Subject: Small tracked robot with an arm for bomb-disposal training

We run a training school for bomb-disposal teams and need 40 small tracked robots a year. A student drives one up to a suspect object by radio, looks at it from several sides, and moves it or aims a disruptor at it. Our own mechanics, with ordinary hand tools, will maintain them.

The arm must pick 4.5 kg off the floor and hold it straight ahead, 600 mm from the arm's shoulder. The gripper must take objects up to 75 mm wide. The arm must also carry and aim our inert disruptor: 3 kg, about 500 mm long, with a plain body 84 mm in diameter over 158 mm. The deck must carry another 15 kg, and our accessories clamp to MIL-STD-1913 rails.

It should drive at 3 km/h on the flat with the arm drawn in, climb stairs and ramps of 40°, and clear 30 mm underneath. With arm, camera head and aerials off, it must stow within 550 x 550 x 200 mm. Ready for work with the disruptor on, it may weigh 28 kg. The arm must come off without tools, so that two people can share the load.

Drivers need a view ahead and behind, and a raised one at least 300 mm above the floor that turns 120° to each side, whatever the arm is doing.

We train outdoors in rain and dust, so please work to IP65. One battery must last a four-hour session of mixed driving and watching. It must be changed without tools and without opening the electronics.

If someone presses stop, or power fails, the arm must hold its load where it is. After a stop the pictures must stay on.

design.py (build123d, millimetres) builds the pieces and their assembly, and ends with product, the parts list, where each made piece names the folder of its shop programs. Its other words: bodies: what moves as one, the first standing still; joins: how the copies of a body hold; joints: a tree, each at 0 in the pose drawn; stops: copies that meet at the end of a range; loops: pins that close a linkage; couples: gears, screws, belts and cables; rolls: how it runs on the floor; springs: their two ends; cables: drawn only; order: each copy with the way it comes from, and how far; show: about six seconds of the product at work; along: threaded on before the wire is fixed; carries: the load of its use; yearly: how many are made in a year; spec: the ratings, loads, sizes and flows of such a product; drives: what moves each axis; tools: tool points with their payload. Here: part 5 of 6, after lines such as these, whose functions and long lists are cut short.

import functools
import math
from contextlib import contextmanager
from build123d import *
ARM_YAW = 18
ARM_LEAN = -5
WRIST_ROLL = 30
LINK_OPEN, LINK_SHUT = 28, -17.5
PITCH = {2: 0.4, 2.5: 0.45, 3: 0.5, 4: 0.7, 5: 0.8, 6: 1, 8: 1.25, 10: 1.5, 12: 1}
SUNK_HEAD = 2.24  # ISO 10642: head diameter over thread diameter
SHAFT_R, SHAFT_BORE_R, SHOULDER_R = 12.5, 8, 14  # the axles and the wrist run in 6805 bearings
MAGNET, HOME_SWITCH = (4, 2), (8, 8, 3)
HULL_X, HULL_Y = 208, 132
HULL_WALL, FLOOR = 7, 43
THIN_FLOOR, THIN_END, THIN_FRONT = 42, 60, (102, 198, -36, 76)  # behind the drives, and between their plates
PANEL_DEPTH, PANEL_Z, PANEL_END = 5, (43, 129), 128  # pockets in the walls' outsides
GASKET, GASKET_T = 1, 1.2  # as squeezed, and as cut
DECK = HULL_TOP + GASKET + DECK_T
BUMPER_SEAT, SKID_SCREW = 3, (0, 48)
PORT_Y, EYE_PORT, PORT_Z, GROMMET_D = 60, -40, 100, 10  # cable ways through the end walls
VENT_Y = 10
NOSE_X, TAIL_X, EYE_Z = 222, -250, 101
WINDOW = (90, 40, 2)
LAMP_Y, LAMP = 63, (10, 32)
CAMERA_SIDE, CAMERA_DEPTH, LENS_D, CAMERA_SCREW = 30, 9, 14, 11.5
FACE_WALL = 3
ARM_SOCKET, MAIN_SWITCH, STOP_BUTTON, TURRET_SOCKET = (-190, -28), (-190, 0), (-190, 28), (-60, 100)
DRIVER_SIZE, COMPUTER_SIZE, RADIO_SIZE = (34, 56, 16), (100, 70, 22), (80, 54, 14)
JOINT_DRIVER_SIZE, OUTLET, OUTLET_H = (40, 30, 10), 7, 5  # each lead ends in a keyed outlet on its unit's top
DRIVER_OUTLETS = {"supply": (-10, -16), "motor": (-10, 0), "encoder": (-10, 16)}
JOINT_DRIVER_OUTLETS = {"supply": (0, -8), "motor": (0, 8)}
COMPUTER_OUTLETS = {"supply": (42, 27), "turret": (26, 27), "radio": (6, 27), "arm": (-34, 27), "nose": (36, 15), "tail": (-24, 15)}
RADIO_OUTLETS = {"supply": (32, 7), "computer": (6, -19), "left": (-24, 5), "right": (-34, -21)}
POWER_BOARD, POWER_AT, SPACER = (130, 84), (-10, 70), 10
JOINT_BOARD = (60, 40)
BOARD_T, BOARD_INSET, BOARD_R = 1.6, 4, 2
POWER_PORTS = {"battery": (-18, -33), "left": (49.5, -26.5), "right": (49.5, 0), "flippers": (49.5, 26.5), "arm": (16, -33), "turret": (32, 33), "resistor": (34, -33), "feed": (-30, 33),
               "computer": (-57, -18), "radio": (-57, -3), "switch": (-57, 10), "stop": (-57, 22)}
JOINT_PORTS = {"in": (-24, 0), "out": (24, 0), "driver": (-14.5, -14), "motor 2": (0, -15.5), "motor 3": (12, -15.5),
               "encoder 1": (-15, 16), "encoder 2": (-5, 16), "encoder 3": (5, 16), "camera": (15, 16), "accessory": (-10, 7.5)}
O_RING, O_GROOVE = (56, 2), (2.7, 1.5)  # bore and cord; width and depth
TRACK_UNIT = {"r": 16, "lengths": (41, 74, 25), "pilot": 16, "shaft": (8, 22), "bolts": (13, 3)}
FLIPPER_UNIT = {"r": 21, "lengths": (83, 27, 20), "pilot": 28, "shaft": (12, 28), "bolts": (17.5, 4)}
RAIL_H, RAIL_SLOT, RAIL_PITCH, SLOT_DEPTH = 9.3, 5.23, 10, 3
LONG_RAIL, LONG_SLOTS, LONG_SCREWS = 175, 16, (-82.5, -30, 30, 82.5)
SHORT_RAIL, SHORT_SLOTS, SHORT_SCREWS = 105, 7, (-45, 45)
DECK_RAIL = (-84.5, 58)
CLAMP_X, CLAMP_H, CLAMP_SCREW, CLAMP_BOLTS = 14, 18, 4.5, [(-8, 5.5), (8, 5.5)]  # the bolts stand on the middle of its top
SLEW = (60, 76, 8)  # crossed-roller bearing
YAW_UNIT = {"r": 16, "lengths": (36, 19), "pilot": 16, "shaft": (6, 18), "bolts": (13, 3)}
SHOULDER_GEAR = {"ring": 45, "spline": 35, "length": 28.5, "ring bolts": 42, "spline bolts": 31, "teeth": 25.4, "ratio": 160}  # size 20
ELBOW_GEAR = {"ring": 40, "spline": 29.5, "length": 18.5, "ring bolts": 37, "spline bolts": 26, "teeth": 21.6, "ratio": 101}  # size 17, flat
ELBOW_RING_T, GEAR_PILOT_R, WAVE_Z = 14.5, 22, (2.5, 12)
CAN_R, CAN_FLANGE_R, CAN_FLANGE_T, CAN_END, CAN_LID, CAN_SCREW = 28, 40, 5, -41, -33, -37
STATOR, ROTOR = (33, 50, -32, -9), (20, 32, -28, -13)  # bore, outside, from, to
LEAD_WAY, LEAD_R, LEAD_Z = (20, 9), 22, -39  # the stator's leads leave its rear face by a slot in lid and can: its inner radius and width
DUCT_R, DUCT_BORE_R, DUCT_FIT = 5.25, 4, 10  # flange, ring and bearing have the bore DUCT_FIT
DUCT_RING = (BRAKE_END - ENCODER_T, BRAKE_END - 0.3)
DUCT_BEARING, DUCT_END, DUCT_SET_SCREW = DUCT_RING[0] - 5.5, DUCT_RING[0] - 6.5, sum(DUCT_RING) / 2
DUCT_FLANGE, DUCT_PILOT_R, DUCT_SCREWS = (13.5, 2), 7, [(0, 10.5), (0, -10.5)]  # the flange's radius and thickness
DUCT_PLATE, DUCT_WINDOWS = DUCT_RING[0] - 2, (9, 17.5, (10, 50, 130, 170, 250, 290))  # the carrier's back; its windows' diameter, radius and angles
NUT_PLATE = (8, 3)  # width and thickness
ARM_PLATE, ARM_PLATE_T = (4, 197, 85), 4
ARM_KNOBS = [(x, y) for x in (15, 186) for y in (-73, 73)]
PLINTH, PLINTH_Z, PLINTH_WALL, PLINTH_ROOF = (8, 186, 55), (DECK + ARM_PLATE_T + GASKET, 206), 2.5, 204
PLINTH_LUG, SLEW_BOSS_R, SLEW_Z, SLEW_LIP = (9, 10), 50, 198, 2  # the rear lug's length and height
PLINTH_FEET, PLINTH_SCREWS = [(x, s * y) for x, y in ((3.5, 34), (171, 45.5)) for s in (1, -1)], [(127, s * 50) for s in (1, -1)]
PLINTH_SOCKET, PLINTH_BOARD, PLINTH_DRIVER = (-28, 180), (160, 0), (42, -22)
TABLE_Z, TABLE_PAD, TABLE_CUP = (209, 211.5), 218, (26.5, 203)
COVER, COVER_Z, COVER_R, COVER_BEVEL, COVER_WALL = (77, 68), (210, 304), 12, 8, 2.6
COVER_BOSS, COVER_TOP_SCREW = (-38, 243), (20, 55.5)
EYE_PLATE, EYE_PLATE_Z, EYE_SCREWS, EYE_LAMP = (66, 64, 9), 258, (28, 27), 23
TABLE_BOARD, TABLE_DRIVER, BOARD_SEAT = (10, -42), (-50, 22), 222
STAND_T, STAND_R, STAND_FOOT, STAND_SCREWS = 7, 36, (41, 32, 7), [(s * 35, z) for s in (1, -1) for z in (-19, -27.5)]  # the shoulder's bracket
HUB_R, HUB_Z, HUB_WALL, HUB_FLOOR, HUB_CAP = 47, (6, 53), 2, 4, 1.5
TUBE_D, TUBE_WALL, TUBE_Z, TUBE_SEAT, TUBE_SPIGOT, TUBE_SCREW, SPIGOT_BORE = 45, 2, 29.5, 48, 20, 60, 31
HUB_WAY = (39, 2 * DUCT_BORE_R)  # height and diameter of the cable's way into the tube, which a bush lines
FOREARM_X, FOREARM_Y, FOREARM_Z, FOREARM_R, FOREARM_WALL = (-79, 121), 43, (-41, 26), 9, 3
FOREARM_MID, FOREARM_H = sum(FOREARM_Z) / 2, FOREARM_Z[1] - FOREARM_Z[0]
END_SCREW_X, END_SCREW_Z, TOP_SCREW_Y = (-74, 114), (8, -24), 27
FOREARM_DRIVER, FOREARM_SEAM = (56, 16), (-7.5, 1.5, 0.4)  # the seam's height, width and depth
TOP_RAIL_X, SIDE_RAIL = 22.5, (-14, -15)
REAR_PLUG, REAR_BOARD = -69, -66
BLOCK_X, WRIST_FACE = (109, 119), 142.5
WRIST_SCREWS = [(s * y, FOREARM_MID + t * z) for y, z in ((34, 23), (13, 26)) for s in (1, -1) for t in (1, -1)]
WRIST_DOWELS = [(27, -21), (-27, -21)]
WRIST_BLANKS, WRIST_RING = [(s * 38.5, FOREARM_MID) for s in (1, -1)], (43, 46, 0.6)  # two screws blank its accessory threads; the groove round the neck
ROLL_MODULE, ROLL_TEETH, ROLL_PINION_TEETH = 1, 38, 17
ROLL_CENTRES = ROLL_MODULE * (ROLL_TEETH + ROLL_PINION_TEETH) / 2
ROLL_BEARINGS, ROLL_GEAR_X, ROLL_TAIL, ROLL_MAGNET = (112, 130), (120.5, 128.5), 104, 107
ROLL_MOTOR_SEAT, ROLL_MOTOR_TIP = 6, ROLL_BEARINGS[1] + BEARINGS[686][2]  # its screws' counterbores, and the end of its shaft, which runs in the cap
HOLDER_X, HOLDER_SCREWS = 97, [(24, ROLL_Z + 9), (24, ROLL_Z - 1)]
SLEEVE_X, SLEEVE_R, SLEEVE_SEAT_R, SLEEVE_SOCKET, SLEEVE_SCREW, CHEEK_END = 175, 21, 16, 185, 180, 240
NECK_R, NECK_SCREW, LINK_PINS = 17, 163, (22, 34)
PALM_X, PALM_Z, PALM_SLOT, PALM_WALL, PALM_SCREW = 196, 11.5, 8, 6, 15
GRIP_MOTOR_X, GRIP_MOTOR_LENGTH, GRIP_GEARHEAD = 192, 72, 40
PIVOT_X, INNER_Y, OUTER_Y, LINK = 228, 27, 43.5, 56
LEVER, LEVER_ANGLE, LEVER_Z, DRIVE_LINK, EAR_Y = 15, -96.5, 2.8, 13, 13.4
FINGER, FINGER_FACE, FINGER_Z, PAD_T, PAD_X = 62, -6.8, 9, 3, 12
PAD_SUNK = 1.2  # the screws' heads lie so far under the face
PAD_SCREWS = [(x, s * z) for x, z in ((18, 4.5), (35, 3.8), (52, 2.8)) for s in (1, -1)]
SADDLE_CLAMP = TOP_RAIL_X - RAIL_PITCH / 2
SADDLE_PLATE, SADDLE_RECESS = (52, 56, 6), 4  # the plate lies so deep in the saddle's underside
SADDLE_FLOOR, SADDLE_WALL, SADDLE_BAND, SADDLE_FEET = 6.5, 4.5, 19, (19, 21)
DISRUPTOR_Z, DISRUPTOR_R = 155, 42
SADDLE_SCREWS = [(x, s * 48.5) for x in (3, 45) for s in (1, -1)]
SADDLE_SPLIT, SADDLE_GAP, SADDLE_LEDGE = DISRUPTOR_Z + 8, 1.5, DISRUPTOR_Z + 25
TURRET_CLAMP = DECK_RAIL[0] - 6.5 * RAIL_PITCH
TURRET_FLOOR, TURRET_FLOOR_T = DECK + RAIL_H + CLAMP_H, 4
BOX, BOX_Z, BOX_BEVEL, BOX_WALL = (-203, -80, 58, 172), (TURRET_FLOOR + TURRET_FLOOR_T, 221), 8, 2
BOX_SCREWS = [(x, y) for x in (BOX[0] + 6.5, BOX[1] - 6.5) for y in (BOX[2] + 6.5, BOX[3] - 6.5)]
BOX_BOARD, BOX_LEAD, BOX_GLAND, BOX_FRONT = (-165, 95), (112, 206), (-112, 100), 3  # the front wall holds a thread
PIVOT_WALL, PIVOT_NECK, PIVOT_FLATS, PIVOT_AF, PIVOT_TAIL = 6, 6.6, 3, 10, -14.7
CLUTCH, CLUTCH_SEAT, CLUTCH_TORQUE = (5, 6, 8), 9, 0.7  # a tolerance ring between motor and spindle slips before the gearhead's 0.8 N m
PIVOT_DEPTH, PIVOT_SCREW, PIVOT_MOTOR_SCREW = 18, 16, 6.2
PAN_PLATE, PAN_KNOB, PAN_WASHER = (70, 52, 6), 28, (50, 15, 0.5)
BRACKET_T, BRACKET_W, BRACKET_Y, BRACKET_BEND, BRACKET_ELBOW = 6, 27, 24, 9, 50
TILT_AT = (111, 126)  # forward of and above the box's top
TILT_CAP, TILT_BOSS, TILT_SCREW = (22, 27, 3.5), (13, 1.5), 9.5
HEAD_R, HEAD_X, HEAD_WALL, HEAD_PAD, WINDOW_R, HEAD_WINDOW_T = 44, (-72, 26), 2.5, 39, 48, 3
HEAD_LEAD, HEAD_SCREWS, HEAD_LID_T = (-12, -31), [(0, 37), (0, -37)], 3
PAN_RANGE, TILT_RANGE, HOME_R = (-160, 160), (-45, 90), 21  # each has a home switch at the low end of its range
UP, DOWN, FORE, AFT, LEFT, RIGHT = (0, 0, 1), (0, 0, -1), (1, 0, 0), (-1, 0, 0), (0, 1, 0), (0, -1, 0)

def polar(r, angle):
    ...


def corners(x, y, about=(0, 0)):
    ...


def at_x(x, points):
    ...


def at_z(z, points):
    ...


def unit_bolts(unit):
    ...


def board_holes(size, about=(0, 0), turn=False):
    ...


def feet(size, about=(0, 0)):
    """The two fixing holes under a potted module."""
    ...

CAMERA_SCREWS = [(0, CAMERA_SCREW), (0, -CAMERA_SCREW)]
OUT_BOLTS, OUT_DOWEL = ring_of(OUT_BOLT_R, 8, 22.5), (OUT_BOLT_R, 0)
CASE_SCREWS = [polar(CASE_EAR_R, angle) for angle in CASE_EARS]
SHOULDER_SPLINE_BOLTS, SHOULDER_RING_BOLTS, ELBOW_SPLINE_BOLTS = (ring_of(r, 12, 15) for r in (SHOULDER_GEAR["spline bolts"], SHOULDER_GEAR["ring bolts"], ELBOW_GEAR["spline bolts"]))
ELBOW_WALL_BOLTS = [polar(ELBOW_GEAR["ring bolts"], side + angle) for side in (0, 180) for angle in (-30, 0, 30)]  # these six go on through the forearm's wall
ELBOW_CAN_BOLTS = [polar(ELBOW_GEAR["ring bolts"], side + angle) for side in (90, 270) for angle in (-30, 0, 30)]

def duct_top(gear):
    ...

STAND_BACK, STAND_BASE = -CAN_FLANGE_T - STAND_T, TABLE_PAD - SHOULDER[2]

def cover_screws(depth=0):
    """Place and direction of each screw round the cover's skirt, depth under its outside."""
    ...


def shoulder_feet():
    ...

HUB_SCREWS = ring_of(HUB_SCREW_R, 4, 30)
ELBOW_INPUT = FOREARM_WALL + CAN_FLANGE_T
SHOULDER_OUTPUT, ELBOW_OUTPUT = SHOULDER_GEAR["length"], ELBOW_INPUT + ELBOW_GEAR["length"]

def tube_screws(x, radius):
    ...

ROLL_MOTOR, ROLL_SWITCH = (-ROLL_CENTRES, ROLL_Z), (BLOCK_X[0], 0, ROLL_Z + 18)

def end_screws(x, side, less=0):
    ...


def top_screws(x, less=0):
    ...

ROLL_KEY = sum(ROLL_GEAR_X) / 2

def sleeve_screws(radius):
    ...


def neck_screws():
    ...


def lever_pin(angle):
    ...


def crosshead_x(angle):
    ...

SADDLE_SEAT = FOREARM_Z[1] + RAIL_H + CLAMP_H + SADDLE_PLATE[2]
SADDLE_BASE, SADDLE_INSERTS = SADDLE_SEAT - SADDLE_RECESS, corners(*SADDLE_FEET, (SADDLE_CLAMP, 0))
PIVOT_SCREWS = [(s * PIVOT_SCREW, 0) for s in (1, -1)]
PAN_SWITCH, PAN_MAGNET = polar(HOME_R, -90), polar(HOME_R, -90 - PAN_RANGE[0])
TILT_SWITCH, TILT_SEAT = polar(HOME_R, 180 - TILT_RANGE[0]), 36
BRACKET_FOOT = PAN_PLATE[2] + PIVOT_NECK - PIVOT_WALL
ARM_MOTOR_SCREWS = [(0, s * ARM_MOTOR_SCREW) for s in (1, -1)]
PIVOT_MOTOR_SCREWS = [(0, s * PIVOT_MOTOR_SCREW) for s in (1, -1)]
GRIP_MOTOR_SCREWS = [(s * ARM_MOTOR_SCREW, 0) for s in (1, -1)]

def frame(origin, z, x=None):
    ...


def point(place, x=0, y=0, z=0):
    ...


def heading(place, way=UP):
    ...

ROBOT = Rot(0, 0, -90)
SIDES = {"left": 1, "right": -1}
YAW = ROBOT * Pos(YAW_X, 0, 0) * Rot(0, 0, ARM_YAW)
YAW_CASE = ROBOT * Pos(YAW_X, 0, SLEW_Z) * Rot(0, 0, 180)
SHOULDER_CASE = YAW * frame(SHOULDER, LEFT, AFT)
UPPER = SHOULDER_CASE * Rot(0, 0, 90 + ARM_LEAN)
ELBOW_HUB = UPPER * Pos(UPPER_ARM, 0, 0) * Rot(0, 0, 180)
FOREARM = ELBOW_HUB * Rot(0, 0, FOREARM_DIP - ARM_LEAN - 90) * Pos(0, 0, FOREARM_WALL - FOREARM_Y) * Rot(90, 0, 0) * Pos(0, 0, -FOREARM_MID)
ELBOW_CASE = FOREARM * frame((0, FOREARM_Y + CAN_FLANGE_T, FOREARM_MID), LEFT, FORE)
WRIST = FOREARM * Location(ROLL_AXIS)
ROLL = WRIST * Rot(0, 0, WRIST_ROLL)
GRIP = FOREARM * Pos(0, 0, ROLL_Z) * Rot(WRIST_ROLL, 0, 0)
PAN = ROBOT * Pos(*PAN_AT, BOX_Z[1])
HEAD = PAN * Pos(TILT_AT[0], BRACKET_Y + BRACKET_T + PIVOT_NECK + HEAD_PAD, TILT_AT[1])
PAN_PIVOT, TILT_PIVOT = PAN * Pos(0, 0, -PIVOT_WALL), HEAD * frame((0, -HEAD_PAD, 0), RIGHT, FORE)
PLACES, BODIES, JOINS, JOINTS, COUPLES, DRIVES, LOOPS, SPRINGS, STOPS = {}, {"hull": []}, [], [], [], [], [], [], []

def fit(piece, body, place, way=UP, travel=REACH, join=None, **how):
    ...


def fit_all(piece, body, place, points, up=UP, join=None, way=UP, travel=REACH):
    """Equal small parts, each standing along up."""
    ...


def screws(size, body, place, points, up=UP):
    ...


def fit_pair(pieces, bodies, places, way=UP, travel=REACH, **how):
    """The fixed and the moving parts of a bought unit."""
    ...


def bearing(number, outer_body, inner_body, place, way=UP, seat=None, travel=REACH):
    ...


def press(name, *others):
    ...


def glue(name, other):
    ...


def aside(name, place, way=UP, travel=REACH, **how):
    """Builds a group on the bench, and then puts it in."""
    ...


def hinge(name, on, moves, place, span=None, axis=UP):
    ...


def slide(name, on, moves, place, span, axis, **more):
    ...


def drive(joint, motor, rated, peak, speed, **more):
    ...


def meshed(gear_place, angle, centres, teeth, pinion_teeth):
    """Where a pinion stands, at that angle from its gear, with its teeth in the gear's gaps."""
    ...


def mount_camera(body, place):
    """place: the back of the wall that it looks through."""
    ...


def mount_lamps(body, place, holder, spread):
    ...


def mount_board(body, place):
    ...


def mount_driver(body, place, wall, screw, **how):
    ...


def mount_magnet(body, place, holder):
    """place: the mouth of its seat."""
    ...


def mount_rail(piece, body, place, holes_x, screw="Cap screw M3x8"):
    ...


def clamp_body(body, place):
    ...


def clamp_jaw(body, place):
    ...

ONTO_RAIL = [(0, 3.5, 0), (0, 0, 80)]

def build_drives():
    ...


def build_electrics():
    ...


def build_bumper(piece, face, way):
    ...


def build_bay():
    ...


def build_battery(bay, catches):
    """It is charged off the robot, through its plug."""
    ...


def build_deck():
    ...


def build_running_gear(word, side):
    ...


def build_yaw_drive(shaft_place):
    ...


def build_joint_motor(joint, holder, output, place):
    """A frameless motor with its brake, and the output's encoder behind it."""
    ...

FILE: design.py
def mount_reducer(joint, gear, shaft, flexspline, spline):
    """flexspline and spline: the body that carries each, and its place."""
    word, rotor = joint.capitalize(), f"{joint} rotor"
    bodies, places = zip((rotor, PLACES["Motor can"][-1]), flexspline, spline)
    wave, flex, _ = fit_pair([f"{word} {part}" for part in ("wave generator", "flexspline", "spline")], bodies, places)
    glue(wave, shaft)
    COUPLES.append({"follows": rotor, "drive": joint, "ratio": -gear["ratio"], "between": [wave, flex], "unit": True})


def build_plinth():
    plinth = fit("Plinth", "hull", ROBOT)
    outer, inner = fit_pair(("Slewing bearing", "Slewing bearing inner"), ("hull", "shoulder box"), (YAW_CASE, YAW_CASE), DOWN, 80)
    press(outer, plinth)
    with aside("yaw drive", ROBOT, DOWN, 80):
        build_yaw_drive(YAW_CASE * Rot(0, 0, ARM_YAW))
    screws("Sunk screw M4x16", "hull", YAW_CASE, at_z(SLEW[2] + SLEW_LIP, CASE_SCREWS))
    fit("Socket", "hull", ROBOT * frame((PLINTH[0], *PLINTH_SOCKET), AFT))
    fit("Plinth gasket", "hull", ROBOT * Pos(0, 0, PLINTH_Z[0] - (GASKET_T + GASKET) / 2), DOWN)
    with aside("arm plate", ROBOT, DOWN):
        plate = fit("Arm plate", "hull", ROBOT * Pos(0, 0, DECK))
        fit_all("Standoff", "hull", ROBOT, at_z(DECK, board_holes(JOINT_BOARD, PLINTH_BOARD, turn=True)), join=(plate, "press"), way=DOWN)
        mount_board("hull", ROBOT * Pos(*PLINTH_BOARD, DECK + 8) * Rot(0, 0, 90))
        mount_driver("hull", ROBOT * Pos(*PLINTH_DRIVER, DECK + ARM_PLATE_T), ARM_PLATE_T, "Sunk screw M3x8")
    screws("Sunk screw M4x10", "hull", ROBOT, at_z(DECK, PLINTH_FEET), DOWN)
    screws("Sunk screw M3x12", "hull", ROBOT, at_z(DECK, PLINTH_SCREWS), DOWN)
    hinge("yaw", "hull", "shoulder box", YAW_CASE, (-90 - ARM_YAW, 90 - ARM_YAW))
    return inner


def build_shoulder(slewing_ring):
    body = "shoulder box"
    with aside("turntable", YAW):
        table = fit("Turntable", body, YAW, join=(slewing_ring, "press"))
        mount_driver(body, YAW * Pos(*TABLE_DRIVER, TABLE_Z[1]), TABLE_Z[1] - TABLE_Z[0], "Sunk screw M3x8")
    screws("Black screw M4x10", body, YAW, at_z(TABLE_CUP[1], OUT_BOLTS))
    fit("Cable bush", body, YAW * Pos(0, 0, TABLE_CUP[1]), travel=110, join=(table, "glue"))
    mount_board(body, YAW * Pos(*TABLE_BOARD, BOARD_SEAT))
    with aside("shoulder drive", YAW):
        motor, can, shaft = build_joint_motor("shoulder", body, "upper arm", SHOULDER_CASE)
        seal = fit("Cover seal", body, SHOULDER_CASE, join=(can, "glue"))
        mount_reducer("shoulder", SHOULDER_GEAR, shaft, ("upper arm", UPPER), (body, SHOULDER_CASE))
        fit("Shoulder stand", body, SHOULDER_CASE, DOWN, 80, (seal, "glue"))
        screws("Black screw M3x18", body, SHOULDER_CASE, at_z(STAND_BACK, SHOULDER_SPLINE_BOLTS), DOWN)
    screws("Black screw M4x16", body, YAW, at_z(TABLE_PAD + STAND_FOOT[2], shoulder_feet()))
    glue(seal, table)
    hinge("shoulder", body, "upper arm", SHOULDER_CASE, (-90 - ARM_LEAN, 90 - ARM_LEAN))
    drive("shoulder", motor, 64, 110, 15, brake=True)  # 0.55 N m x 160 x 0.73


def build_shoulder_cover():
    body, eye_place = "shoulder box", YAW * frame((COVER[0], 0, EYE_PLATE_Z), FORE, LEFT)
    with aside("shoulder cover", YAW, travel=110):
        cover = fit("Shoulder cover", body, YAW)
        fit_all("Insert M3", body, eye_place, at_z(0, corners(*EYE_SCREWS)), join=(cover, "press"))
        with aside("shoulder camera", eye_place):
            plate = fit("Camera plate", body, eye_place)
            mount_camera(body, eye_place * Pos(0, 0, EYE_PLATE[2] - FACE_WALL))
            mount_lamps(body, eye_place * Pos(0, 0, EYE_PLATE[2] - FACE_WALL), plate, EYE_LAMP)
        screws("Cap screw M3x12", body, eye_place, at_z(EYE_PLATE[2], corners(*EYE_SCREWS)))
        fit("Accessory socket", body, YAW * frame((COVER_BOSS[0], -COVER[1] - 6, COVER_BOSS[1]), RIGHT), join=(cover, "glue"))
    for at, up in cover_screws():
        screws("Button screw M3x8", body, YAW, [at], up)
    screws("Sunk screw M3x12", body, YAW, [(*COVER_TOP_SCREW, COVER_Z[1])])


def link_pins(link, body, place):
    fit_all("Dowel 3x16", body, place, [(x, 0, -8) for x in LINK_PINS], join=(link, "press"), travel=20)


def build_gripper():
    fit("Sleeve", "gripper", ROLL)
    face = ROLL * Pos(0, 0, GRIP_MOTOR_X)
    motor = fit_pair(("Grip drive", "Grip spindle"), ("gripper", "grip spindle"), (face, face), DOWN, 80)
    screws("Sunk screw M2x8", "gripper", ROLL, at_z(PALM_X, GRIP_MOTOR_SCREWS))
    palm = fit("Palm", "gripper", GRIP, FORE)
    screws("Sunk screw M4x12", "gripper", GRIP, [(PALM_X + PALM_WALL, s * PALM_SCREW, 0) for s in (1, -1)], FORE)
    cross = GRIP * Pos(crosshead_x(LINK_OPEN), 0, 0)
    hands = {word: GRIP * Rot(90 - 90 * side, 0, 0) for word, side in SIDES.items()}
    (x, y), ear = lever_pin(LINK_OPEN), (crosshead_x(LINK_OPEN), EAR_Y)
    with aside("grip linkage", GRIP, FORE):
        nut = fit("Crosshead", "crosshead", cross)
        for word, hand_place in hands.items():
            inner, rod = hand_place * Pos(PIVOT_X, INNER_Y) * Rot(0, 0, LINK_OPEN), hand_place * Pos(*ear) * Rot(0, 0, math.degrees(math.atan2(y - ear[1], x - ear[0])))
            with aside(f"{word} drive link", rod, DOWN):
                lower = fit("Drive link", f"{word} drive link", rod * Rot(180, 0, 0))
                pins = fit_all("Dowel 3x14", f"{word} drive link", rod, [(0, 0, -7), (DRIVE_LINK, 0, -7)], join=(lower, "press"))
            link_pins(fit("Inner link", f"{word} inner link", inner), f"{word} inner link", inner)
            press(fit("Drive link", f"{word} drive link", rod), *pins)
            hinge(f"{word} drive link", "crosshead", f"{word} drive link", rod)
            hinge(f"{word} inner link", "gripper", f"{word} inner link", inner)
            LOOPS.append({"between": [f"{word} drive link", f"{word} inner link"], "at": point(rod, DRIVE_LINK), "axis": heading(rod)})
    for word, hand_place in hands.items():
        outer = hand_place * Pos(PIVOT_X, OUTER_Y) * Rot(0, 0, LINK_OPEN)
        tip = hand_place * Pos(PIVOT_X, INNER_Y) * Pos(*polar(LINK, LINK_OPEN))
        link_pins(fit("Outer link", f"{word} outer link", outer, FORE), f"{word} outer link", outer)
        fit_all("Dowel 4x22", "gripper", hand_place, [(PIVOT_X, y, -11) for y in (INNER_Y, OUTER_Y)], join=(palm, "press"))
        finger = fit("Finger", f"{word} finger", tip, FORE)
        fit_all("Dowel 4x18", f"{word} finger", tip, [(0, y, -FINGER_Z) for y in (0, OUTER_Y - INNER_Y)], join=(finger, "press"))
        pad_place = tip * frame((0, FINGER_FACE, 0), RIGHT, FORE)
        fit("Finger pad", f"{word} finger", pad_place, travel=20, join=(finger, "glue"))
        screws("Sunk screw M2x5", f"{word} finger", pad_place, at_z(PAD_T - PAD_SUNK, PAD_SCREWS))
        hinge(f"{word} outer link", "gripper", f"{word} outer link", outer)
        hinge(f"{word} finger", f"{word} inner link", f"{word} finger", tip)
        LOOPS.append({"between": [f"{word} finger", f"{word} outer link"], "at": point(outer, LINK), "axis": heading(outer)})
    hinge("grip spindle", "gripper", "grip spindle", face)
    slide("grip", "gripper", "crosshead", cross, (GRIP_STROKE, 0), FORE)
    COUPLES.append({"follows": "grip spindle", "drive": "grip", "ratio": -360 / PITCH[5], "between": [motor[1], nut]})
    drive("grip", motor, 750, 900, 3)


GRIP_STROKE = round(crosshead_x(LINK_SHUT) - crosshead_x(LINK_OPEN), 2)

def build_wrist():
    body = "forearm"
    face = FOREARM * frame((BLOCK_X[0], *ROLL_MOTOR), FORE, LEFT)
    pinion_place = meshed(ROLL, 180 - WRIST_ROLL, ROLL_CENTRES, ROLL_TEETH, ROLL_PINION_TEETH)
    cap = fit("Wrist cap", body, FOREARM)
    _, front = bearing(6805, body, "gripper", WRIST * Pos(0, 0, ROLL_BEARINGS[1]), DOWN, cap)
    bearing(686, body, "roll pinion", pinion_place * Pos(0, 0, ROLL_BEARINGS[1]), DOWN, cap)
    fit("Shaft seal", body, WRIST * Pos(0, 0, WRIST_FACE - 4), join=(cap, "press"))
    shaft = fit("Roll shaft", "gripper", ROLL)
    fit("Key 4x4x10", "gripper", ROLL * Pos(0, 0, ROLL_KEY), join=(shaft, "press"), path=[(3, 0, 0), (0, 0, -40)])
    gear = fit("Roll gear", "gripper", ROLL, DOWN)
    with aside("wrist block", WRIST, DOWN):
        block = fit("Wrist block", body, FOREARM)
        _, rear = bearing(6805, body, "gripper", WRIST * Pos(0, 0, ROLL_BEARINGS[0]), seat=block)
        fit_all("Dowel 4x10", body, FOREARM, at_x(BLOCK_X[1] - 5, WRIST_DOWELS), FORE, (block, "press"))
        motor = fit_pair(("Roll gearmotor", "Roll gearmotor output"), (body, "roll pinion"), (face, pinion_place * Pos(0, 0, BLOCK_X[0])), DOWN)
        screws("Cap screw M2x8", body, face, at_z(BLOCK_X[1] - BLOCK_X[0] - ROLL_MOTOR_SEAT, ARM_MOTOR_SCREWS))
        pinion = fit("Roll pinion", "roll pinion", pinion_place, join=(motor[1], "glue"))
    screws("Cap screw M3x30", body, FOREARM, at_x(WRIST_FACE - 3, WRIST_SCREWS), FORE)
    screws("Cap screw M3x6", body, FOREARM, at_x(WRIST_FACE - 3, WRIST_BLANKS), FORE)
    fit("Circlip 25", "gripper", ROLL * Pos(0, 0, ROLL_BEARINGS[0]), in_place="opened")
    mount_magnet("gripper", ROLL * frame((0, SHAFT_R, ROLL_MAGNET), LEFT), shaft)
    fit("Home switch", body, FOREARM * frame(ROLL_SWITCH, AFT, LEFT), travel=20, join=(block, "glue"))
    stator, rotor = fit_pair(("Slip ring", "Slip ring rotor"), (body, "gripper"), (WRIST, ROLL), DOWN)
    fit("Ring holder", body, FOREARM, AFT, join=(stator, "glue"))
    screws("Cap screw M3x20", body, FOREARM, at_x(HOLDER_X - 3, HOLDER_SCREWS), AFT)
    press(shaft, front, rear)
    glue(rotor, shaft)
    with aside("gripper", ROLL, travel=90):
        build_gripper()
    for at, up in sleeve_screws(SLEEVE_R):
        screws("Sunk screw M3x8", "gripper", ROLL, [at], up)
    for at, up in neck_screws():
        screws("Set screw M4x6", "gripper", ROLL, [at], up)
    hinge("wrist", body, "gripper", WRIST)
    hinge("roll pinion", body, "roll pinion", pinion_place)
    COUPLES.append({"follows": "roll pinion", "drive": "wrist", "ratio": -ROLL_TEETH / ROLL_PINION_TEETH, "between": [pinion, gear]})
    drive("wrist", motor, 5, 8, 60)


TOP_RAIL = FOREARM * Pos(TOP_RAIL_X, 0, FOREARM_Z[1] + RAIL_H)


def screw_forearm_end(x):
    for s in (1, -1):
        screws("Button screw M3x8", "forearm", FOREARM, end_screws(x, s), (0, s, 0))
    screws("Sunk screw M3x8", "forearm", FOREARM, top_screws(x))


def build_forearm():
    """Its rear end stays open for the duct and the cable."""
    body = "forearm"
    fit("Forearm", body, FOREARM)
    mount_driver(body, FOREARM * Pos(*FOREARM_DRIVER, FOREARM_Z[0] + FOREARM_WALL), FOREARM_WALL, "Sunk screw M3x8", way=FORE, travel=100)
    with aside("elbow drive", ELBOW_CASE, travel=80):
        output = ELBOW_HUB * Pos(0, 0, ELBOW_INPUT)
        motor, _, shaft = build_joint_motor("elbow", body, "upper arm", ELBOW_CASE)
        mount_reducer("elbow", ELBOW_GEAR, shaft, (body, ELBOW_CASE), ("upper arm", output))
        screws("Black screw M3x20", body, ELBOW_CASE, at_z(ELBOW_RING_T, ELBOW_CAN_BOLTS))
    for turn, bolts in ((0, ELBOW_WALL_BOLTS[:3]), (180, ELBOW_WALL_BOLTS[3:])):
        fit("Nut plate", body, ELBOW_CASE * Pos(0, 0, -ELBOW_INPUT - NUT_PLATE[1]) * Rot(0, 0, turn), FORE, 100)
        screws("Black screw M3x30", body, ELBOW_CASE, at_z(ELBOW_RING_T, bolts))
    with aside("wrist", FOREARM, FORE, 110):
        build_wrist()
    screw_forearm_end(END_SCREW_X[1])
    mount_rail("Long rail", body, TOP_RAIL, LONG_SCREWS)
    mount_rail("Short rail", body, FOREARM * frame((SIDE_RAIL[0], -FOREARM_Y - RAIL_H, SIDE_RAIL[1]), RIGHT, FORE), SHORT_SCREWS)
    hinge("elbow", "upper arm", body, ELBOW_CASE, (-100, 80))
    drive("elbow", motor, 24, 35, 24, brake=True)  # within the reducer's ratings; the motor gives 0.55 N m x 101 x 0.7


def build_duct(word, gear, place, case):
    """It goes in from the hub. The cable follows with bare crimped contacts, which click into their housing behind the motor."""
    body, floor = "upper arm", place * Pos(0, 0, gear["length"] + HUB_FLOOR)
    with aside(f"{word.lower()} duct", place, travel=130):
        tube = fit(f"{word} duct", body, place)
        fit("Duct flange", body, floor, travel=20, join=(tube, "glue"))
        for end in (frame((0, 0, duct_top(gear)), UP), frame((0, 0, DUCT_END), DOWN)):
            fit("Duct bush", body, place * end, travel=20, join=(tube, "glue"))
    screws("Cap screw M2.5x6", body, floor, at_z(DUCT_FLANGE[1], DUCT_SCREWS))
    fit_all("Set screw M3x4", body, case, [(0.01 - DUCT_FIT / 2 - 4, 0, DUCT_SET_SCREW)], AFT, travel=25)


def build_arm():
    body = "upper arm"
    build_shoulder(build_plinth())
    with aside("upper arm", UPPER):
        fit("Arm tube", body, UPPER * frame((TUBE_SEAT, 0, TUBE_Z), FORE, LEFT))
        for piece, hub in (("Arm hub", UPPER), ("Elbow hub", ELBOW_HUB)):
            with aside(piece.lower(), hub, AFT):
                drum = fit(piece, body, hub)
                fit("Duct bush", body, hub * frame((TUBE_SEAT, 0, HUB_WAY[0]), FORE), travel=30, join=(drum, "glue"))
            for at, up in tube_screws(TUBE_SCREW, TUBE_D / 2):
                screws("Cap screw M4x8", body, hub, [at], up)
    screws("Black screw M3x10", body, UPPER, at_z(SHOULDER_OUTPUT + HUB_FLOOR, SHOULDER_RING_BOLTS))
    with aside("forearm", UPPER, DOWN):
        build_forearm()
    screws("Black screw M3x10", body, ELBOW_HUB, at_z(ELBOW_OUTPUT + HUB_FLOOR, ELBOW_SPLINE_BOLTS))
    build_duct("Shoulder", SHOULDER_GEAR, UPPER, SHOULDER_CASE)
    build_duct("Elbow", ELBOW_GEAR, ELBOW_HUB * Pos(0, 0, ELBOW_INPUT), ELBOW_CASE)
    for hub in (UPPER, ELBOW_HUB):
        fit("Hub cap", body, hub * Pos(0, 0, HUB_Z[1]))
        screws("Button screw M3x8", body, hub, at_z(HUB_Z[1] + HUB_CAP, HUB_SCREWS))
    with aside("rear cap", FOREARM, AFT):
        fit("Rear cap", "forearm", FOREARM)
        mount_board("forearm", FOREARM * frame((REAR_BOARD, 0, FOREARM_MID), FORE, LEFT))
    screw_forearm_end(END_SCREW_X[0])
    build_shoulder_cover()


def build_disruptor():
    body, clamp_place = "forearm", TOP_RAIL * Pos(SADDLE_CLAMP - TOP_RAIL_X, 0, 0)
    with aside("saddle", clamp_place, path=ONTO_RAIL):
        saddle = fit("Saddle", body, FOREARM)
        fit_all("Insert M4", body, FOREARM, at_z(SADDLE_SPLIT, SADDLE_SCREWS), join=(saddle, "press"))
        fit_all("Insert M4", body, FOREARM, at_z(SADDLE_SEAT, SADDLE_INSERTS), DOWN, (saddle, "press"))
        plate = clamp_place * Pos(0, 0, CLAMP_H)
        with aside("saddle foot", clamp_place, DOWN):
            clamp_body(body, clamp_place)
            fit("Saddle plate", body, plate)
            screws("Black screw M4x12", body, plate, at_z(SADDLE_PLATE[2], CLAMP_BOLTS))
        screws("Sunk screw M4x12", body, plate, at_z(0, corners(*SADDLE_FEET)), DOWN)
    clamp_jaw(body, clamp_place)
    fit("Disruptor", body, FOREARM * frame((0, 0, DISRUPTOR_Z), FORE), DOWN, 400)
    fit("Saddle cap", body, FOREARM)
    fit_all("Black screw M4x18", body, FOREARM, at_z(SADDLE_LEDGE - 5, SADDLE_SCREWS))


def build_pivot(joint, holder, output, place):
    housing = fit("Pivot housing", holder, place)
    face = place * Pos(0, 0, -PIVOT_DEPTH)
    motor = fit_pair(("Pivot gearmotor", "Pivot gearmotor output"), (holder, output), (face, face), DOWN)
    screws("Cap screw M2x6", holder, face, at_z(3, PIVOT_MOTOR_SCREWS))
    with aside(f"{joint} spindle", place):
        spindle = fit("Pivot spindle", output, place)
        for z in (-5, -10):
            press(spindle, bearing(6801, holder, output, place * Pos(0, 0, z), DOWN, housing)[1])
        fit("Circlip 12", output, place * Pos(0, 0, -10), in_place="opened")
        press(fit("Tolerance ring", output, place * Pos(0, 0, PIVOT_TAIL), DOWN, 20), spindle, motor[1])
    drive(joint, motor, 0.5, CLUTCH_TORQUE, 60)


def build_head():
    shell = fit("Head shell", "head", HEAD)
    fit("Head band", "head", HEAD * frame((0, 0, 0), FORE, RIGHT), DOWN, 100, (shell, "glue"))
    with aside("tilt pivot", HEAD, path=[(0, 13, 0), (-110, 0, 0)]):
        build_pivot("tilt", "head", "bracket", TILT_PIVOT)
    screws("Sunk screw M3x10", "head", TILT_PIVOT, at_z(HEAD_R - HEAD_PAD, PIVOT_SCREWS))
    fit("Home switch", "head", HEAD * frame((TILT_SWITCH[0], -TILT_SEAT, TILT_SWITCH[1]), LEFT, FORE), AFT, 80, (shell, "glue"))
    back = HEAD * frame((HEAD_X[1] - FACE_WALL, 0, 0), FORE, LEFT)
    fit("Camera", "head", back, path=[(0, 0, -3.2), (17, 0, 0), (0, 0, -110)])
    screws("Sunk screw M3x8", "head", back, at_z(FACE_WALL, CAMERA_SCREWS))
    window = fit("Head window", "head", back * Pos(0, 0, FACE_WALL), join=(shell, "glue"))
    fit("Lead sleeve", "head", back * Pos(*HEAD_LEAD, FACE_WALL + HEAD_WINDOW_T), join=(window, "glue"))
    fit_all("Insert M3", "head", HEAD, at_x(HEAD_X[0], HEAD_SCREWS), AFT, (shell, "press"))
    lid = fit("Head lid", "head", HEAD, AFT)
    fit("Head boss", "head", HEAD, AFT, join=(lid, "glue"))
    screws("Button screw M3x6", "head", HEAD, at_x(HEAD_X[0] - HEAD_LID_T, HEAD_SCREWS), AFT)
    hinge("tilt", "bracket", "head", TILT_PIVOT, TILT_RANGE)


def build_turret():
    clamp_place = ROBOT * Pos(TURRET_CLAMP, DECK_RAIL[1], DECK + RAIL_H)
    with aside("turret", clamp_place, path=ONTO_RAIL):
        floor = fit("Turret floor", "hull", ROBOT * Pos(0, 0, TURRET_FLOOR))
        fit_all("Standoff", "hull", ROBOT, at_z(TURRET_FLOOR, board_holes(JOINT_BOARD, BOX_BOARD)), join=(floor, "press"), way=DOWN)
        clamp_body("hull", clamp_place)
        screws("Sunk seal screw M4x10", "hull", clamp_place, at_z(CLAMP_H + TURRET_FLOOR_T, CLAMP_BOLTS))
        fit("Cable gland", "hull", ROBOT * Pos(*BOX_GLAND, BOX_Z[0]))
        mount_board("hull", ROBOT * Pos(*BOX_BOARD, TURRET_FLOOR + 8) * Rot(0, 0, 180))
        with aside("turret box", ROBOT):
            box = fit("Turret box", "hull", ROBOT)
            fit("Home switch", "hull", PAN * frame((*PAN_SWITCH, -BOX_WALL), DOWN, FORE), join=(box, "glue"))
            with aside("pan pivot", ROBOT, DOWN):
                build_pivot("pan", "hull", "bracket", PAN_PIVOT)
            screws("Sunk screw M3x12", "hull", PAN, at_z(0, PIVOT_SCREWS))
            fit("Lead plug", "hull", ROBOT * frame((BOX[1], *BOX_LEAD), FORE))
        screws("Button screw M3x10", "hull", ROBOT, at_z(TURRET_FLOOR, BOX_SCREWS), DOWN)
    clamp_jaw("hull", clamp_place)
    fit("Angled plug", "hull", ROBOT * Pos(*TURRET_SOCKET, DECK) * Rot(0, 0, 180), path=[(0, 0, 8), (40, 0, 0)])
    fit("Pan washer", "hull", PAN)
    with aside("pan plate", PAN):
        plate = PAN * Pos(0, 0, PIVOT_NECK - PIVOT_WALL)
        mount_magnet("bracket", plate * frame((*PAN_MAGNET, 0), DOWN), fit("Pan plate", "bracket", plate))
    screws("Sunk screw M3x8", "bracket", PAN, [(0, 0, BRACKET_FOOT)])
    with aside("head", PAN):
        build_head()
        with aside("head bracket", PAN, RIGHT):
            mount_magnet("bracket", PAN * frame((TILT_AT[0] - HOME_R, BRACKET_Y + BRACKET_T, TILT_AT[1]), LEFT), fit("Head bracket", "bracket", PAN))
        cap = TILT_PIVOT * Pos(0, 0, PIVOT_NECK + BRACKET_T)
        fit("Tilt cap", "bracket", cap)
        screws("Cap screw M3x8", "bracket", cap, [(0, s * TILT_SCREW, TILT_CAP[2]) for s in (1, -1)])
        screws("Cap screw M3x14", "bracket", cap, [(0, 0, TILT_CAP[2] + TILT_BOSS[1])])
    screws("Thumb screw M4x12", "bracket", PAN, [(s * PAN_KNOB, 0, BRACKET_FOOT + BRACKET_T) for s in (1, -1)])
    hinge("pan", "hull", "bracket", PAN, PAN_RANGE)


def build_robot():
    hull = fit("Hull", "hull", ROBOT)
    fit("Vent", "hull", ROBOT * frame((PANEL_DEPTH - HULL_X, VENT_Y, PORT_Z), AFT), join=(hull, "glue"))
    build_drives()
    build_electrics()
    bay, catches = build_bay()
    build_bumper("Nose", NOSE_X, 1)
    fit_all("Cap screw M3x6", "hull", ROBOT, [(HULL_X + BUMPER_SEAT, *SKID_SCREW)], FORE)
    build_bumper("Tail", TAIL_X, -1)
    build_deck()
    for word, side in SIDES.items():
        build_running_gear(word, side)
    build_turret()
    with aside("arm", ROBOT):
        build_arm()
    screws("Thumb screw M5x12", "hull", ROBOT, at_z(DECK + ARM_PLATE_T, ARM_KNOBS))
    build_disruptor()
    for place in (ROBOT * Pos(*ARM_SOCKET, DECK), ROBOT * frame((PLINTH[0], *PLINTH_SOCKET), AFT)):
        fit("Plug", "hull", place, travel=20)
    build_battery(bay, catches)


build_robot()


def placed(piece, shape):
    return [place * shape for place in PLACES[piece]]


def depth(joint):
    """How many joints lie between the hull and this one."""
    return 0 if joint["on"] == "hull" else 1 + depth(next(j for j in JOINTS if j["moves"] == joint["on"]))


# ================================================================ product
AL, AL_HARD, AL_SHEET, AL_PROFILE = "aluminium 6061-T6", "aluminium 7075-T6", "aluminium 5052-H32", "aluminium 6063-T6"
GEAR_STEEL, STAINLESS = "case-hardening steel 16MnCr5", "stainless steel 303"
BLACK, BLUE, NYLON, RUBBER = "#262728 anodised", "#4a5670 anodised", "#2b2b2c plastic", "#2a2a29 rubber"
MADE = [
    (AL, BLACK, "Hull, Carrier, Tension block, Idler arm, Rail clamp, Rail jaw, Plinth, Turntable, Camera plate, Arm hub, Elbow hub, Arm tube, Rear cap, Wrist block, Wrist cap, Turret box, Pan plate, Tilt cap"),
    (AL, "aluminium", "Motor plate, Idle plate, Centre plate, Pinion cap, Deck beam, Large case, Motor can, Motor lid, Shoulder stand, Shoulder duct, Elbow duct, Duct flange, Duct carrier, Pivot housing, Head band"),
    (AL, BLUE, "Sleeve"),
    (AL_HARD, BLACK, "Drive shaft, Joint shaft, Roll shaft, Flipper hub, Flipper boss"),
    (AL_HARD, "aluminium", "Motor adapter, Rotor shaft"),
    (AL_HARD, BLUE, "Palm, Inner link, Outer link, Drive link, Finger"),
    (AL_SHEET, BLACK, "Arm plate, Turret floor, Head bracket, Saddle plate, Hub cap, Large lid"),
    (AL_SHEET, "#aab0ba anodised", "Deck"),
    (AL_PROFILE, BLACK, "Long rail, Short rail, Forearm"),
    (GEAR_STEEL, "steel", "Track gear, Flipper gear, Pinion, Flipper pinion, Idle gear, Roll gear, Roll pinion"),
    ("stainless steel 420", "stainless steel", "Cross shaft, Wear sleeve"),
    (STAINLESS, "stainless steel", "Idler axle, Pivot spindle, Wheel bush, Pulley bush"),
    ("stainless steel 304", "stainless steel", "Hub washer, Catch spring, Nut plate"),
    ("phosphor bronze", "bronze", "Crosshead"),
    ("PA12", NYLON, "Nose, Tail, Battery bay, Battery catch, Catch cover, Battery case, Battery lid, Flipper pulley, Flipper frame, Flipper cover, Idler, Ring holder, Head shell, Head lid"),
    ("PA12", "#38393a plastic", "Shoulder cover, Saddle, Saddle cap"),
    ("PA12", "#f1e7d4 plastic", "Head boss"),
    ("PA6", NYLON, "Wheel"),
    ("acetal (POM)", NYLON, "Pan washer"),
    ("rubber NR", RUBBER, "Track, Flipper track"),
    ("rubber EPDM", RUBBER, "Battery gasket, Plinth gasket, Finger pad"),
    ("foam", RUBBER, "Deck gasket, Cover seal"),
    ("acrylic", "clear", "Window, Head window"),
    ("FR4", "green", "Power board, Joint board"),
]


def female(m, points, top, depth):
    return [{"male": False, "d": m, "pitch": PITCH[m], "from": [x, y, top], "to": [x, y, top - depth]} for x, y in points]


def male(m, start, end):
    return [{"male": True, "d": m, "pitch": PITCH[m], "from": [0, 0, start], "to": [0, 0, end]}]


def unit(name, finish, grams, threads=None, **more):
    return {"bought": name, "finish": finish, "grams": grams, **({"threads": threads} if threads else {}), **more}


def pair(fixed, moving, name, finish, grams, threads=None, moving_threads=None):
    return {fixed: unit(name, finish, grams[0], threads), moving: unit(name, "steel", grams[1], moving_threads)}


def module(name, size, grams):
    return unit(name, "aluminium", grams, female(3, feet(size), 0, -7))


def seal_screw(name):
    m, length = map(int, name.rpartition("M")[2].split("x"))
    head, start = ("countersunk screw ISO 10642", (1 - SUNK_HEAD) * m / 2) if name.startswith("Sunk") else ("button screw ISO 7380", 0)
    return unit(f"self-sealing {head} M{m}x{length}, O-ring under the head", "stainless steel", round(0.006 * m**2 * (length + m), 1), male(m, start, -length))


# Black screws are of class 12.9, the others of A2-70.
SCREW_STANDARDS = {"Cap": "ISO4762", "Black": "ISO4762", "Button": "ISO7380", "Sunk": "ISO10642", "Set": "ISO4026"}
SHOULDER_REDUCER = "hollow strain wave reducer, size 20, 160:1, 64 N m, 120 peak, with sealed crossed-roller bearing"
ELBOW_REDUCER = "flat hollow strain wave reducer, size 17, 100:1, 27 N m, 37 peak, with sealed crossed-roller bearing"
ANTENNA = "whip antenna 50 ohm on a spring foot, M10 stud"
BOUGHT = {
    **{name: {"bought": f"{SCREW_STANDARDS[name.split()[0]]} {name.split()[-1]}", "finish": "blackened steel" if name.startswith("Black") else "stainless steel"}
       for name in PLACES if name.split()[0] in SCREW_STANDARDS and name.split()[1] == "screw"},
    **{name: seal_screw(name) for name in PLACES if "seal screw" in name.lower()},
    **{name: {"bought": "ISO2338 " + name.split()[1]} for name in PLACES if name.startswith("Dowel")},
    **{name: {"bought": "BEARING " + name.split()[1]} for name in PLACES if name.startswith("Bearing")},
    "Nut M3": {"bought": "ISO4032 M3"},
    "Nut M4": {"bought": "ISO4032 M4"},
    "Magnet": {"bought": "MAGNET {}x{}".format(*MAGNET)},
    "Shoulder screw": unit("socket shoulder screw ISO 7379 8x10, M6", "blackened steel", 11, male(6, -10, -21)),
    "Set screw M3x4": unit("set screw M3x4 with nylon tip, 0.1 N m", "stainless steel", 0.2, male(3, 0, -4)),  # it raises no burr on the duct
    "Shaft plug": unit("sealing plug 10x6 NBR", "black rubber", 0.6, material="rubber NBR"),
    "Antenna nut": {"bought": "ISO4035 M10"},
    "Washer M5": {"bought": "ISO7089 M5"},
    "Insert M3": {"bought": "INSERT M3x4"},
    "Insert M4": {"bought": "INSERT M4x8"},
    "O-ring": {"bought": "ORING {}x{}".format(*O_RING), "material": "rubber NBR"},
    "Clinch nut M5": unit("self-clinching blind nut M5, closed end", "stainless steel", 2, female(5, [(0, 0)], 8.7, 9.6)),
    "Clinch nut M3": unit("self-clinching blind nut M3, closed end", "stainless steel", 1, female(3, [(0, 0)], 7.1, 8)),
    "Spring pin 5x24": unit("heavy-duty coiled spring pin ISO 8748 5x24", "steel", 3),
    "Vent": unit("self-adhesive membrane vent 12.7, IP67", "#d9dad4 plastic", 0.1),
    "Track cord": unit("endless aramid cord ply, 58.5 wide", "#b59a4a plastic", 45, flexible=True),
    "Flipper cord": unit("endless aramid cord ply, 30.5 wide", "#b59a4a plastic", 17, flexible=True),
    "Standoff": {"bought": "STANDOFF M3x8"},
    "Spacer": unit("hexagon spacer M3 x 10, tapped through", "brass", 1, female(3, [(0, 0)], SPACER, SPACER)),
    "Thumb screw M5x12": unit("knurled thumb screw M5x12, tall head", "blackened steel", 14, male(5, 0, -12)),
    "Thumb screw M5x8": unit("knurled thumb screw M5x8", "blackened steel", 11, male(5, 0, -8)),
    "Thumb screw M4x12": unit("knurled thumb screw M4x12, tall head", "blackened steel", 8, male(4, 0, -12)),
    "Circlip 25": unit("circlip DIN 471 25x1.2", "blackened steel", 2, flexible=True),
    "Circlip 12": unit("circlip DIN 471 12x1", "blackened steel", 0.5, flexible=True),
    "Tolerance ring": unit("torque-limiting tolerance ring {}x{}x{}, slips at {} N m".format(*CLUTCH, CLUTCH_TORQUE), "stainless steel", 0.2),
    "Key 8x7x20": unit("parallel key DIN 6885 A 8x7x20", "steel", 8),
    "Key 5x5x14": unit("parallel key DIN 6885 A 5x5x14", "steel", 2.5),
    "Key 4x4x10": unit("parallel key DIN 6885 A 4x4x10", "steel", 1.2),
    "Shaft seal": unit("radial lip seal 28x35x4 NBR", "black rubber", 3, material="rubber NBR"),
    "Axle seal": unit("radial lip seal 28x37x4 NBR", "black rubber", 4, material="rubber NBR"),
    "Cross shaft seal": unit("radial lip seal 15x24x5 NBR", "black rubber", 3, material="rubber NBR"),
    "End cover": unit("sealing end cover 24x5 NBR", "black rubber", 3, material="rubber NBR"),
    **pair("Track gearmotor", "Track gearmotor output", "four-pole brushless motor 18-36 V 150 W, 0.16 N m, with Hall sensors, holding brake 0.2 N m and 26:1 planetary gearhead 8 N m",
           "blackened steel", (609, 11), female(3, unit_bolts(TRACK_UNIT), 0, 7.5)),
    **pair("Flipper gearmotor", "Flipper gearmotor output", "flat brushless motor 18-36 V 70 W, 0.13 N m, with Hall sensors, holding brake 0.2 N m, 156:1 planetary gearhead 15 N m and slip clutch",
           "blackened steel", (670, 30), female(4, unit_bolts(FLIPPER_UNIT), 0, 10)),
    **pair("Joint gearmotor", "Joint gearmotor output", "flat brushless motor 18-36 V 60 W, 0.065 N m, with Hall sensors and 28:1 planetary gearhead 2.9 N m", "blackened steel", (230, 5), female(3, unit_bolts(YAW_UNIT), 0, 7.5)),
    **pair("Stator", "Rotor", "frameless brushless motor 18-36 V 140 W, 50 x 23, 0.55 N m, 1.75 peak, with Hall sensors", "copper", (105, 30)),
    **pair("Brake", "Brake hub", "spring-applied holding brake 24 V 7 W, 48 x 14, 0.6 N m", "steel", (112, 8)),
    **pair("Duct encoder", "Duct encoder ring", "absolute inductive ring encoder 3.3 V, bore 10, its ring held by a set screw", "green plastic", (9, 3), None,
           [{"male": False, "d": 3, "pitch": PITCH[3], "from": [-9.8, 0, DUCT_SET_SCREW], "to": [-5, 0, DUCT_SET_SCREW]}]),
    **pair("Slewing bearing", "Slewing bearing inner", "sealed crossed-roller bearing 60x76x8, 8.7 kN static", "steel", (56, 38)),
    "Shoulder spline": unit(SHOULDER_REDUCER, "steel", 330, female(3, SHOULDER_SPLINE_BOLTS, 0, -8)),
    "Shoulder flexspline": unit(SHOULDER_REDUCER, "steel", 390, female(3, SHOULDER_RING_BOLTS, SHOULDER_GEAR["length"], 8)),
    "Shoulder wave generator": unit(SHOULDER_REDUCER, "steel", 90),
    "Elbow spline": unit(ELBOW_REDUCER, "steel", 150, female(3, ELBOW_SPLINE_BOLTS, ELBOW_GEAR["length"], 8)),
    "Elbow flexspline": unit(ELBOW_REDUCER, "steel", 225),
    "Elbow wave generator": unit(ELBOW_REDUCER, "steel", 45),
    **pair("Roll gearmotor", "Roll gearmotor output", "DC motor 24 V 15 W with 231:1 planetary gearhead, long keyed shaft and encoder", "blackened steel", (165, 6), female(2, ARM_MOTOR_SCREWS, 0, 5)),
    **pair("Pivot gearmotor", "Pivot gearmotor output", "DC motor 24 V 2 W with 600:1 gearhead 0.5 N m, 0.8 peak, hardened round shaft and magnetic encoder", "steel", (28, 1), female(2, PIVOT_MOTOR_SCREWS, 0, 5)),
    **pair("Grip drive", "Grip spindle", "DC motor 24 V 12 W with 44:1 planetary gearhead, encoder, thrust bearing and M5 lead screw", "steel", (125, 6), female(2, GRIP_MOTOR_SCREWS, 0, 5), male(5, 37, 2)),
    **pair("Large worm wheel", "Large worm", "worm reducer set 40:1, module 1.25, self-locking, hardened and ground worm, aluminium bronze wheel with slip hub", "bronze", (185, 42)),
    **pair("Worm bearing", "Worm bearing washer", "combined needle roller and thrust ball bearing NX 10, 10x19x18", "steel", (21, 4)),
    **pair("Joint encoder", "Joint encoder ring", "absolute magnetic ring encoder 3.3 V, bore 25", "green plastic", (5, 6)),
    **pair("Flipper encoder", "Flipper encoder ring", "absolute magnetic ring encoder 3.3 V, bore 15", "green plastic", (5, 10)),
    **pair("Slip ring", "Slip ring rotor", "capsule slip ring, 6 ways, 2 A", "black plastic", (6, 2)),
    "Motor driver": module("brushless motor driver 12-48 V 15 A with CAN, encoder input, brake output and quick-stop input", DRIVER_SIZE, 45),
    "Joint driver": module("brushless motor driver 12-48 V 6 A, 15 peak, with CAN, brake output and quick-stop input", JOINT_DRIVER_SIZE, 22),
    "Computer": module("embedded computer 9-36 V 10 W with video encoder, tilt compass, CAN, Ethernet, watchdog contact and three 24 V inputs", COMPUTER_SIZE, 160),
    "Radio": module("two-antenna data radio 9-36 V 6 W", RADIO_SIZE, 85),
    "Brake resistor": unit("thick-film power resistor 6.8 ohm 140 W, TO-247, insulated base", "black plastic", 6),
    "Home switch": unit("potted Hall switch 3.3 V, 1.5 mT", "black plastic", 1),
    "Charge gauge": unit("sealed membrane panel with test key and five-bar LED charge gauge", "#3a3b3c plastic", 5),
    "Battery socket": unit("sealed floating blind-mate battery socket 30 A with guide funnel", "black plastic", 22),
    "Battery plug": unit("blind-mate battery plug 30 A", "black plastic", 8),
    "Cells": unit("lithium-ion battery pack 7S3P 25.2 V 9.6 Ah, 29.4 V charged, with protection board, fuel gauge and thermistor", "blue plastic", 1060),
    "Camera": unit("sealed camera module 9-36 V 1 W with lens and two lamp outputs", "black plastic", 15, female(3, CAMERA_SCREWS, 0, 6)),
    "Lamp": unit("sealed LED lamp 9-36 V 1 W", "#d9dad4 plastic", 4),
    "Socket": unit("sealed keyed panel socket M12x1, hybrid, 8 ways, 2 x 12 A and 6 x 2 A", "blackened steel", 10, male(12, 0, -9) + male(12, 2, 9)),
    "Plug": unit("sealed keyed plug M12x1, hybrid, 8 ways, 2 x 12 A and 6 x 2 A, with locking collar", "black plastic", 12, female(12, [(0, 0)], 9, 6)),
    "Angled plug": unit("sealed keyed angled plug M12x1, hybrid, 8 ways, 2 x 12 A and 6 x 2 A, with locking collar", "black plastic", 12, female(12, [(0, 0)], 9, 6)),
    "Socket cap": unit("sealing screw cap M12x1", "black plastic", 3, female(12, [(0, 0)], 9, 6)),
    "Cable gland": unit("cable gland M8x1.25 IP68 for 3 to 5 mm, with O-ring and strain relief, nickel-plated brass", "stainless steel", 6, male(8, 0, -6)),
    "Hull grommet": unit("sealing cable grommet 3x10x2 EPDM", "black rubber", 1, material="rubber EPDM"),
    "Lead sleeve": unit("sealing strain-relief sleeve 2.5x4 EPDM", "black rubber", 0.2, material="rubber EPDM"),
    "Cable bush": unit("flanged cable bush 10x12x45, nylon", "black plastic", 2, material="PA6"),
    "Duct bush": unit("flanged cable bush 6.6x8x6, nylon", "black plastic", 0.2, material="PA6"),
    "Lead plug": unit("sealed panel connector M6 with its plug, 10 ways", "stainless steel", 6, male(6, 0, -5)),
    "Accessory socket": unit("sealed accessory socket with screw cap", "#202122 paint", 22),
    "Main switch": unit("sealed latching push switch M12x1, 36 V 2 A", "black plastic", 8, male(12, 0, -9)),
    "Stop button": unit("sealed latching stop button M12x1, 36 V 2 A, normally closed", "black plastic", 8, male(12, 0, -9)),
    "Antenna base": unit(ANTENNA, "black plastic", 30, male(10, 0, -15)),
    "Antenna spring": unit(ANTENNA, "stainless steel", 18),
    "Antenna whip": unit(ANTENNA, "black plastic", 32),
    "Disruptor": unit("EOD disruptor, inert training unit", "aluminium", 3000),
}


def cable(d, *legs, bend=3.4):
    """Straight runs with bends of so many diameters; a leg is a body, a frame on it, and corners in that frame."""
    stops = [(body, (place * Pos(*p)).position) for body, place, *points in legs for p in points]
    ways = [(b - a).normalized() for (_, a), (_, b) in zip(stops, stops[1:])]
    through = []
    for (body, at), into, out in zip(stops, ways[:1] + ways, ways + ways[-1:]):
        half, radius = math.radians(into.get_angle(out)) / 2, bend * d
        marks = [(at, into)]
        if half > 0.01:
            lead, bulge = radius * math.tan(half), radius / math.cos(half) - radius
            marks = [(at - into * lead, into), (at + (out - into).normalized() * bulge, (into + out).normalized()), (at + out * lead, out)]
        through += [[body, [round(v, 2) for v in p], [round(v, 3) for v in way]] for p, way in marks]
    return {"d": d, "finish": "black rubber", "through": through}


def port(body, place, at, rise):
    """A leg that leaves a board's plug upward."""
    return (body, place, (*at, BOARD_T), (*at, rise))


def back(leg):
    return (*leg[:2], *leg[:1:-1])


def in_hull(*points):
    return ("hull", ROBOT, *points)


def power_port(name, z):
    return port("hull", PLACES["Power board"][0], POWER_PORTS[name], z - THIN_FLOOR - SPACER)


def joint_port(board, name, rise):
    number, body = {"turret": (0, "hull"), "plinth": (1, "hull"), "shoulder": (2, "shoulder box"), "forearm": (3, "forearm")}[board]
    return port(body, PLACES["Joint board"][number], JOINT_PORTS[name], rise)


def drop(x, y, top, z):
    """A leg that comes down on a unit in the hull."""
    return in_hull((x, y, z), (x, y, top))


def outlet(piece, number, size, at, rise, body="hull"):
    """A leg that leaves a unit's outlet upward."""
    return (body, PLACES[piece][number], (*at, size[2]), (*at, size[2] + rise))

def driver(name, port_name, z):
    return outlet("Motor driver", ("left", "right", "flippers").index(name), DRIVER_SIZE, DRIVER_OUTLETS[port_name], z - FLOOR - DRIVER_SIZE[2])


def computer(name, z):
    return outlet("Computer", 0, COMPUTER_SIZE, COMPUTER_OUTLETS[name], z - THIN_FLOOR - COMPUTER_SIZE[2])


def radio(name, z):
    return outlet("Radio", 0, RADIO_SIZE, RADIO_OUTLETS[name], z - THIN_FLOOR - RADIO_SIZE[2])


def joint_driver(board, name, rise):
    number, body = {"plinth": (0, "hull"), "shoulder": (1, "shoulder box"), "forearm": (2, "forearm")}[board]
    return outlet("Joint driver", number, JOINT_DRIVER_SIZE, JOINT_DRIVER_OUTLETS[name], rise, body)


def stator_leads(board, case, height):
    """Three side by side; height: of the motor's axis over the driver's outlet."""
    body, place, (x, y, top), _ = joint_driver(board, "motor", 0)
    side, up = (round(v) for v in heading(place.inverse() * case, FORE)[:1] + heading(place.inverse() * case, LEFT)[2:])
    return [cable(2, (body, place, (x + side * k, y, top), (x + side * k, y, top + height + k)),
                  (body, case, (CAN_R + 10, up * k, LEAD_Z), (LEAD_R, up * k, LEAD_Z), (LEAD_R, up * k, STATOR[2])), bend=3.2) for k in (-2.4, 0, 2.4)]


def encoder_lead(body, case, angle):
    """A leg that comes in by a window of the duct's carrier."""
    at = polar(DUCT_WINDOWS[1], angle)
    return (body, case, (*at, DUCT_END - 6), (*at, DUCT_RING[0]))


def coiled(before, after):
    """Joins two cables by the upright turns of a retractile cord."""
    (x, y, z), radius, turns, pitch = LEAD_COIL
    marks = [(ROBOT * Pos(x, y, z + pitch * k / 6) * Rot(0, 0, 60 * k)) for k in range(1, 6 * turns)]
    way = Vector(2 * math.pi * radius, 0, pitch).normalized()
    return {**before, "through": before["through"] + [["hull", point(mark, y=-radius), heading(mark, way)] for mark in marks] + after["through"]}


def lamp_leads(way, face):
    x = face - way * (WINDOW[2] + FACE_WALL + 2)
    return [cable(1.5, in_hull((x, s * CAMERA_SIDE / 2, EYE_Z + 9), (x, s * (LAMP_Y - 6), EYE_Z + 9))) for s in (1, -1)]


UNDER_SOCKET, UNDER_SWITCH = DECK - 9, DECK - 20
YAW_BEND = DECK + ARM_PLATE_T + 3.5  # the trunk cable lies 5 mm below the yaw shaft's end
LEAD_COIL = ((36, 160, 222), 10, 6, 6)  # foot, radius, turns and pitch; with it the head's lead is 600 long, where the pan's ends ask for 420
COIL_START, COIL_END = ((LEAD_COIL[0][0], LEAD_COIL[0][1] - LEAD_COIL[1], LEAD_COIL[0][2] + rise) for rise in (0, LEAD_COIL[2] * LEAD_COIL[3]))
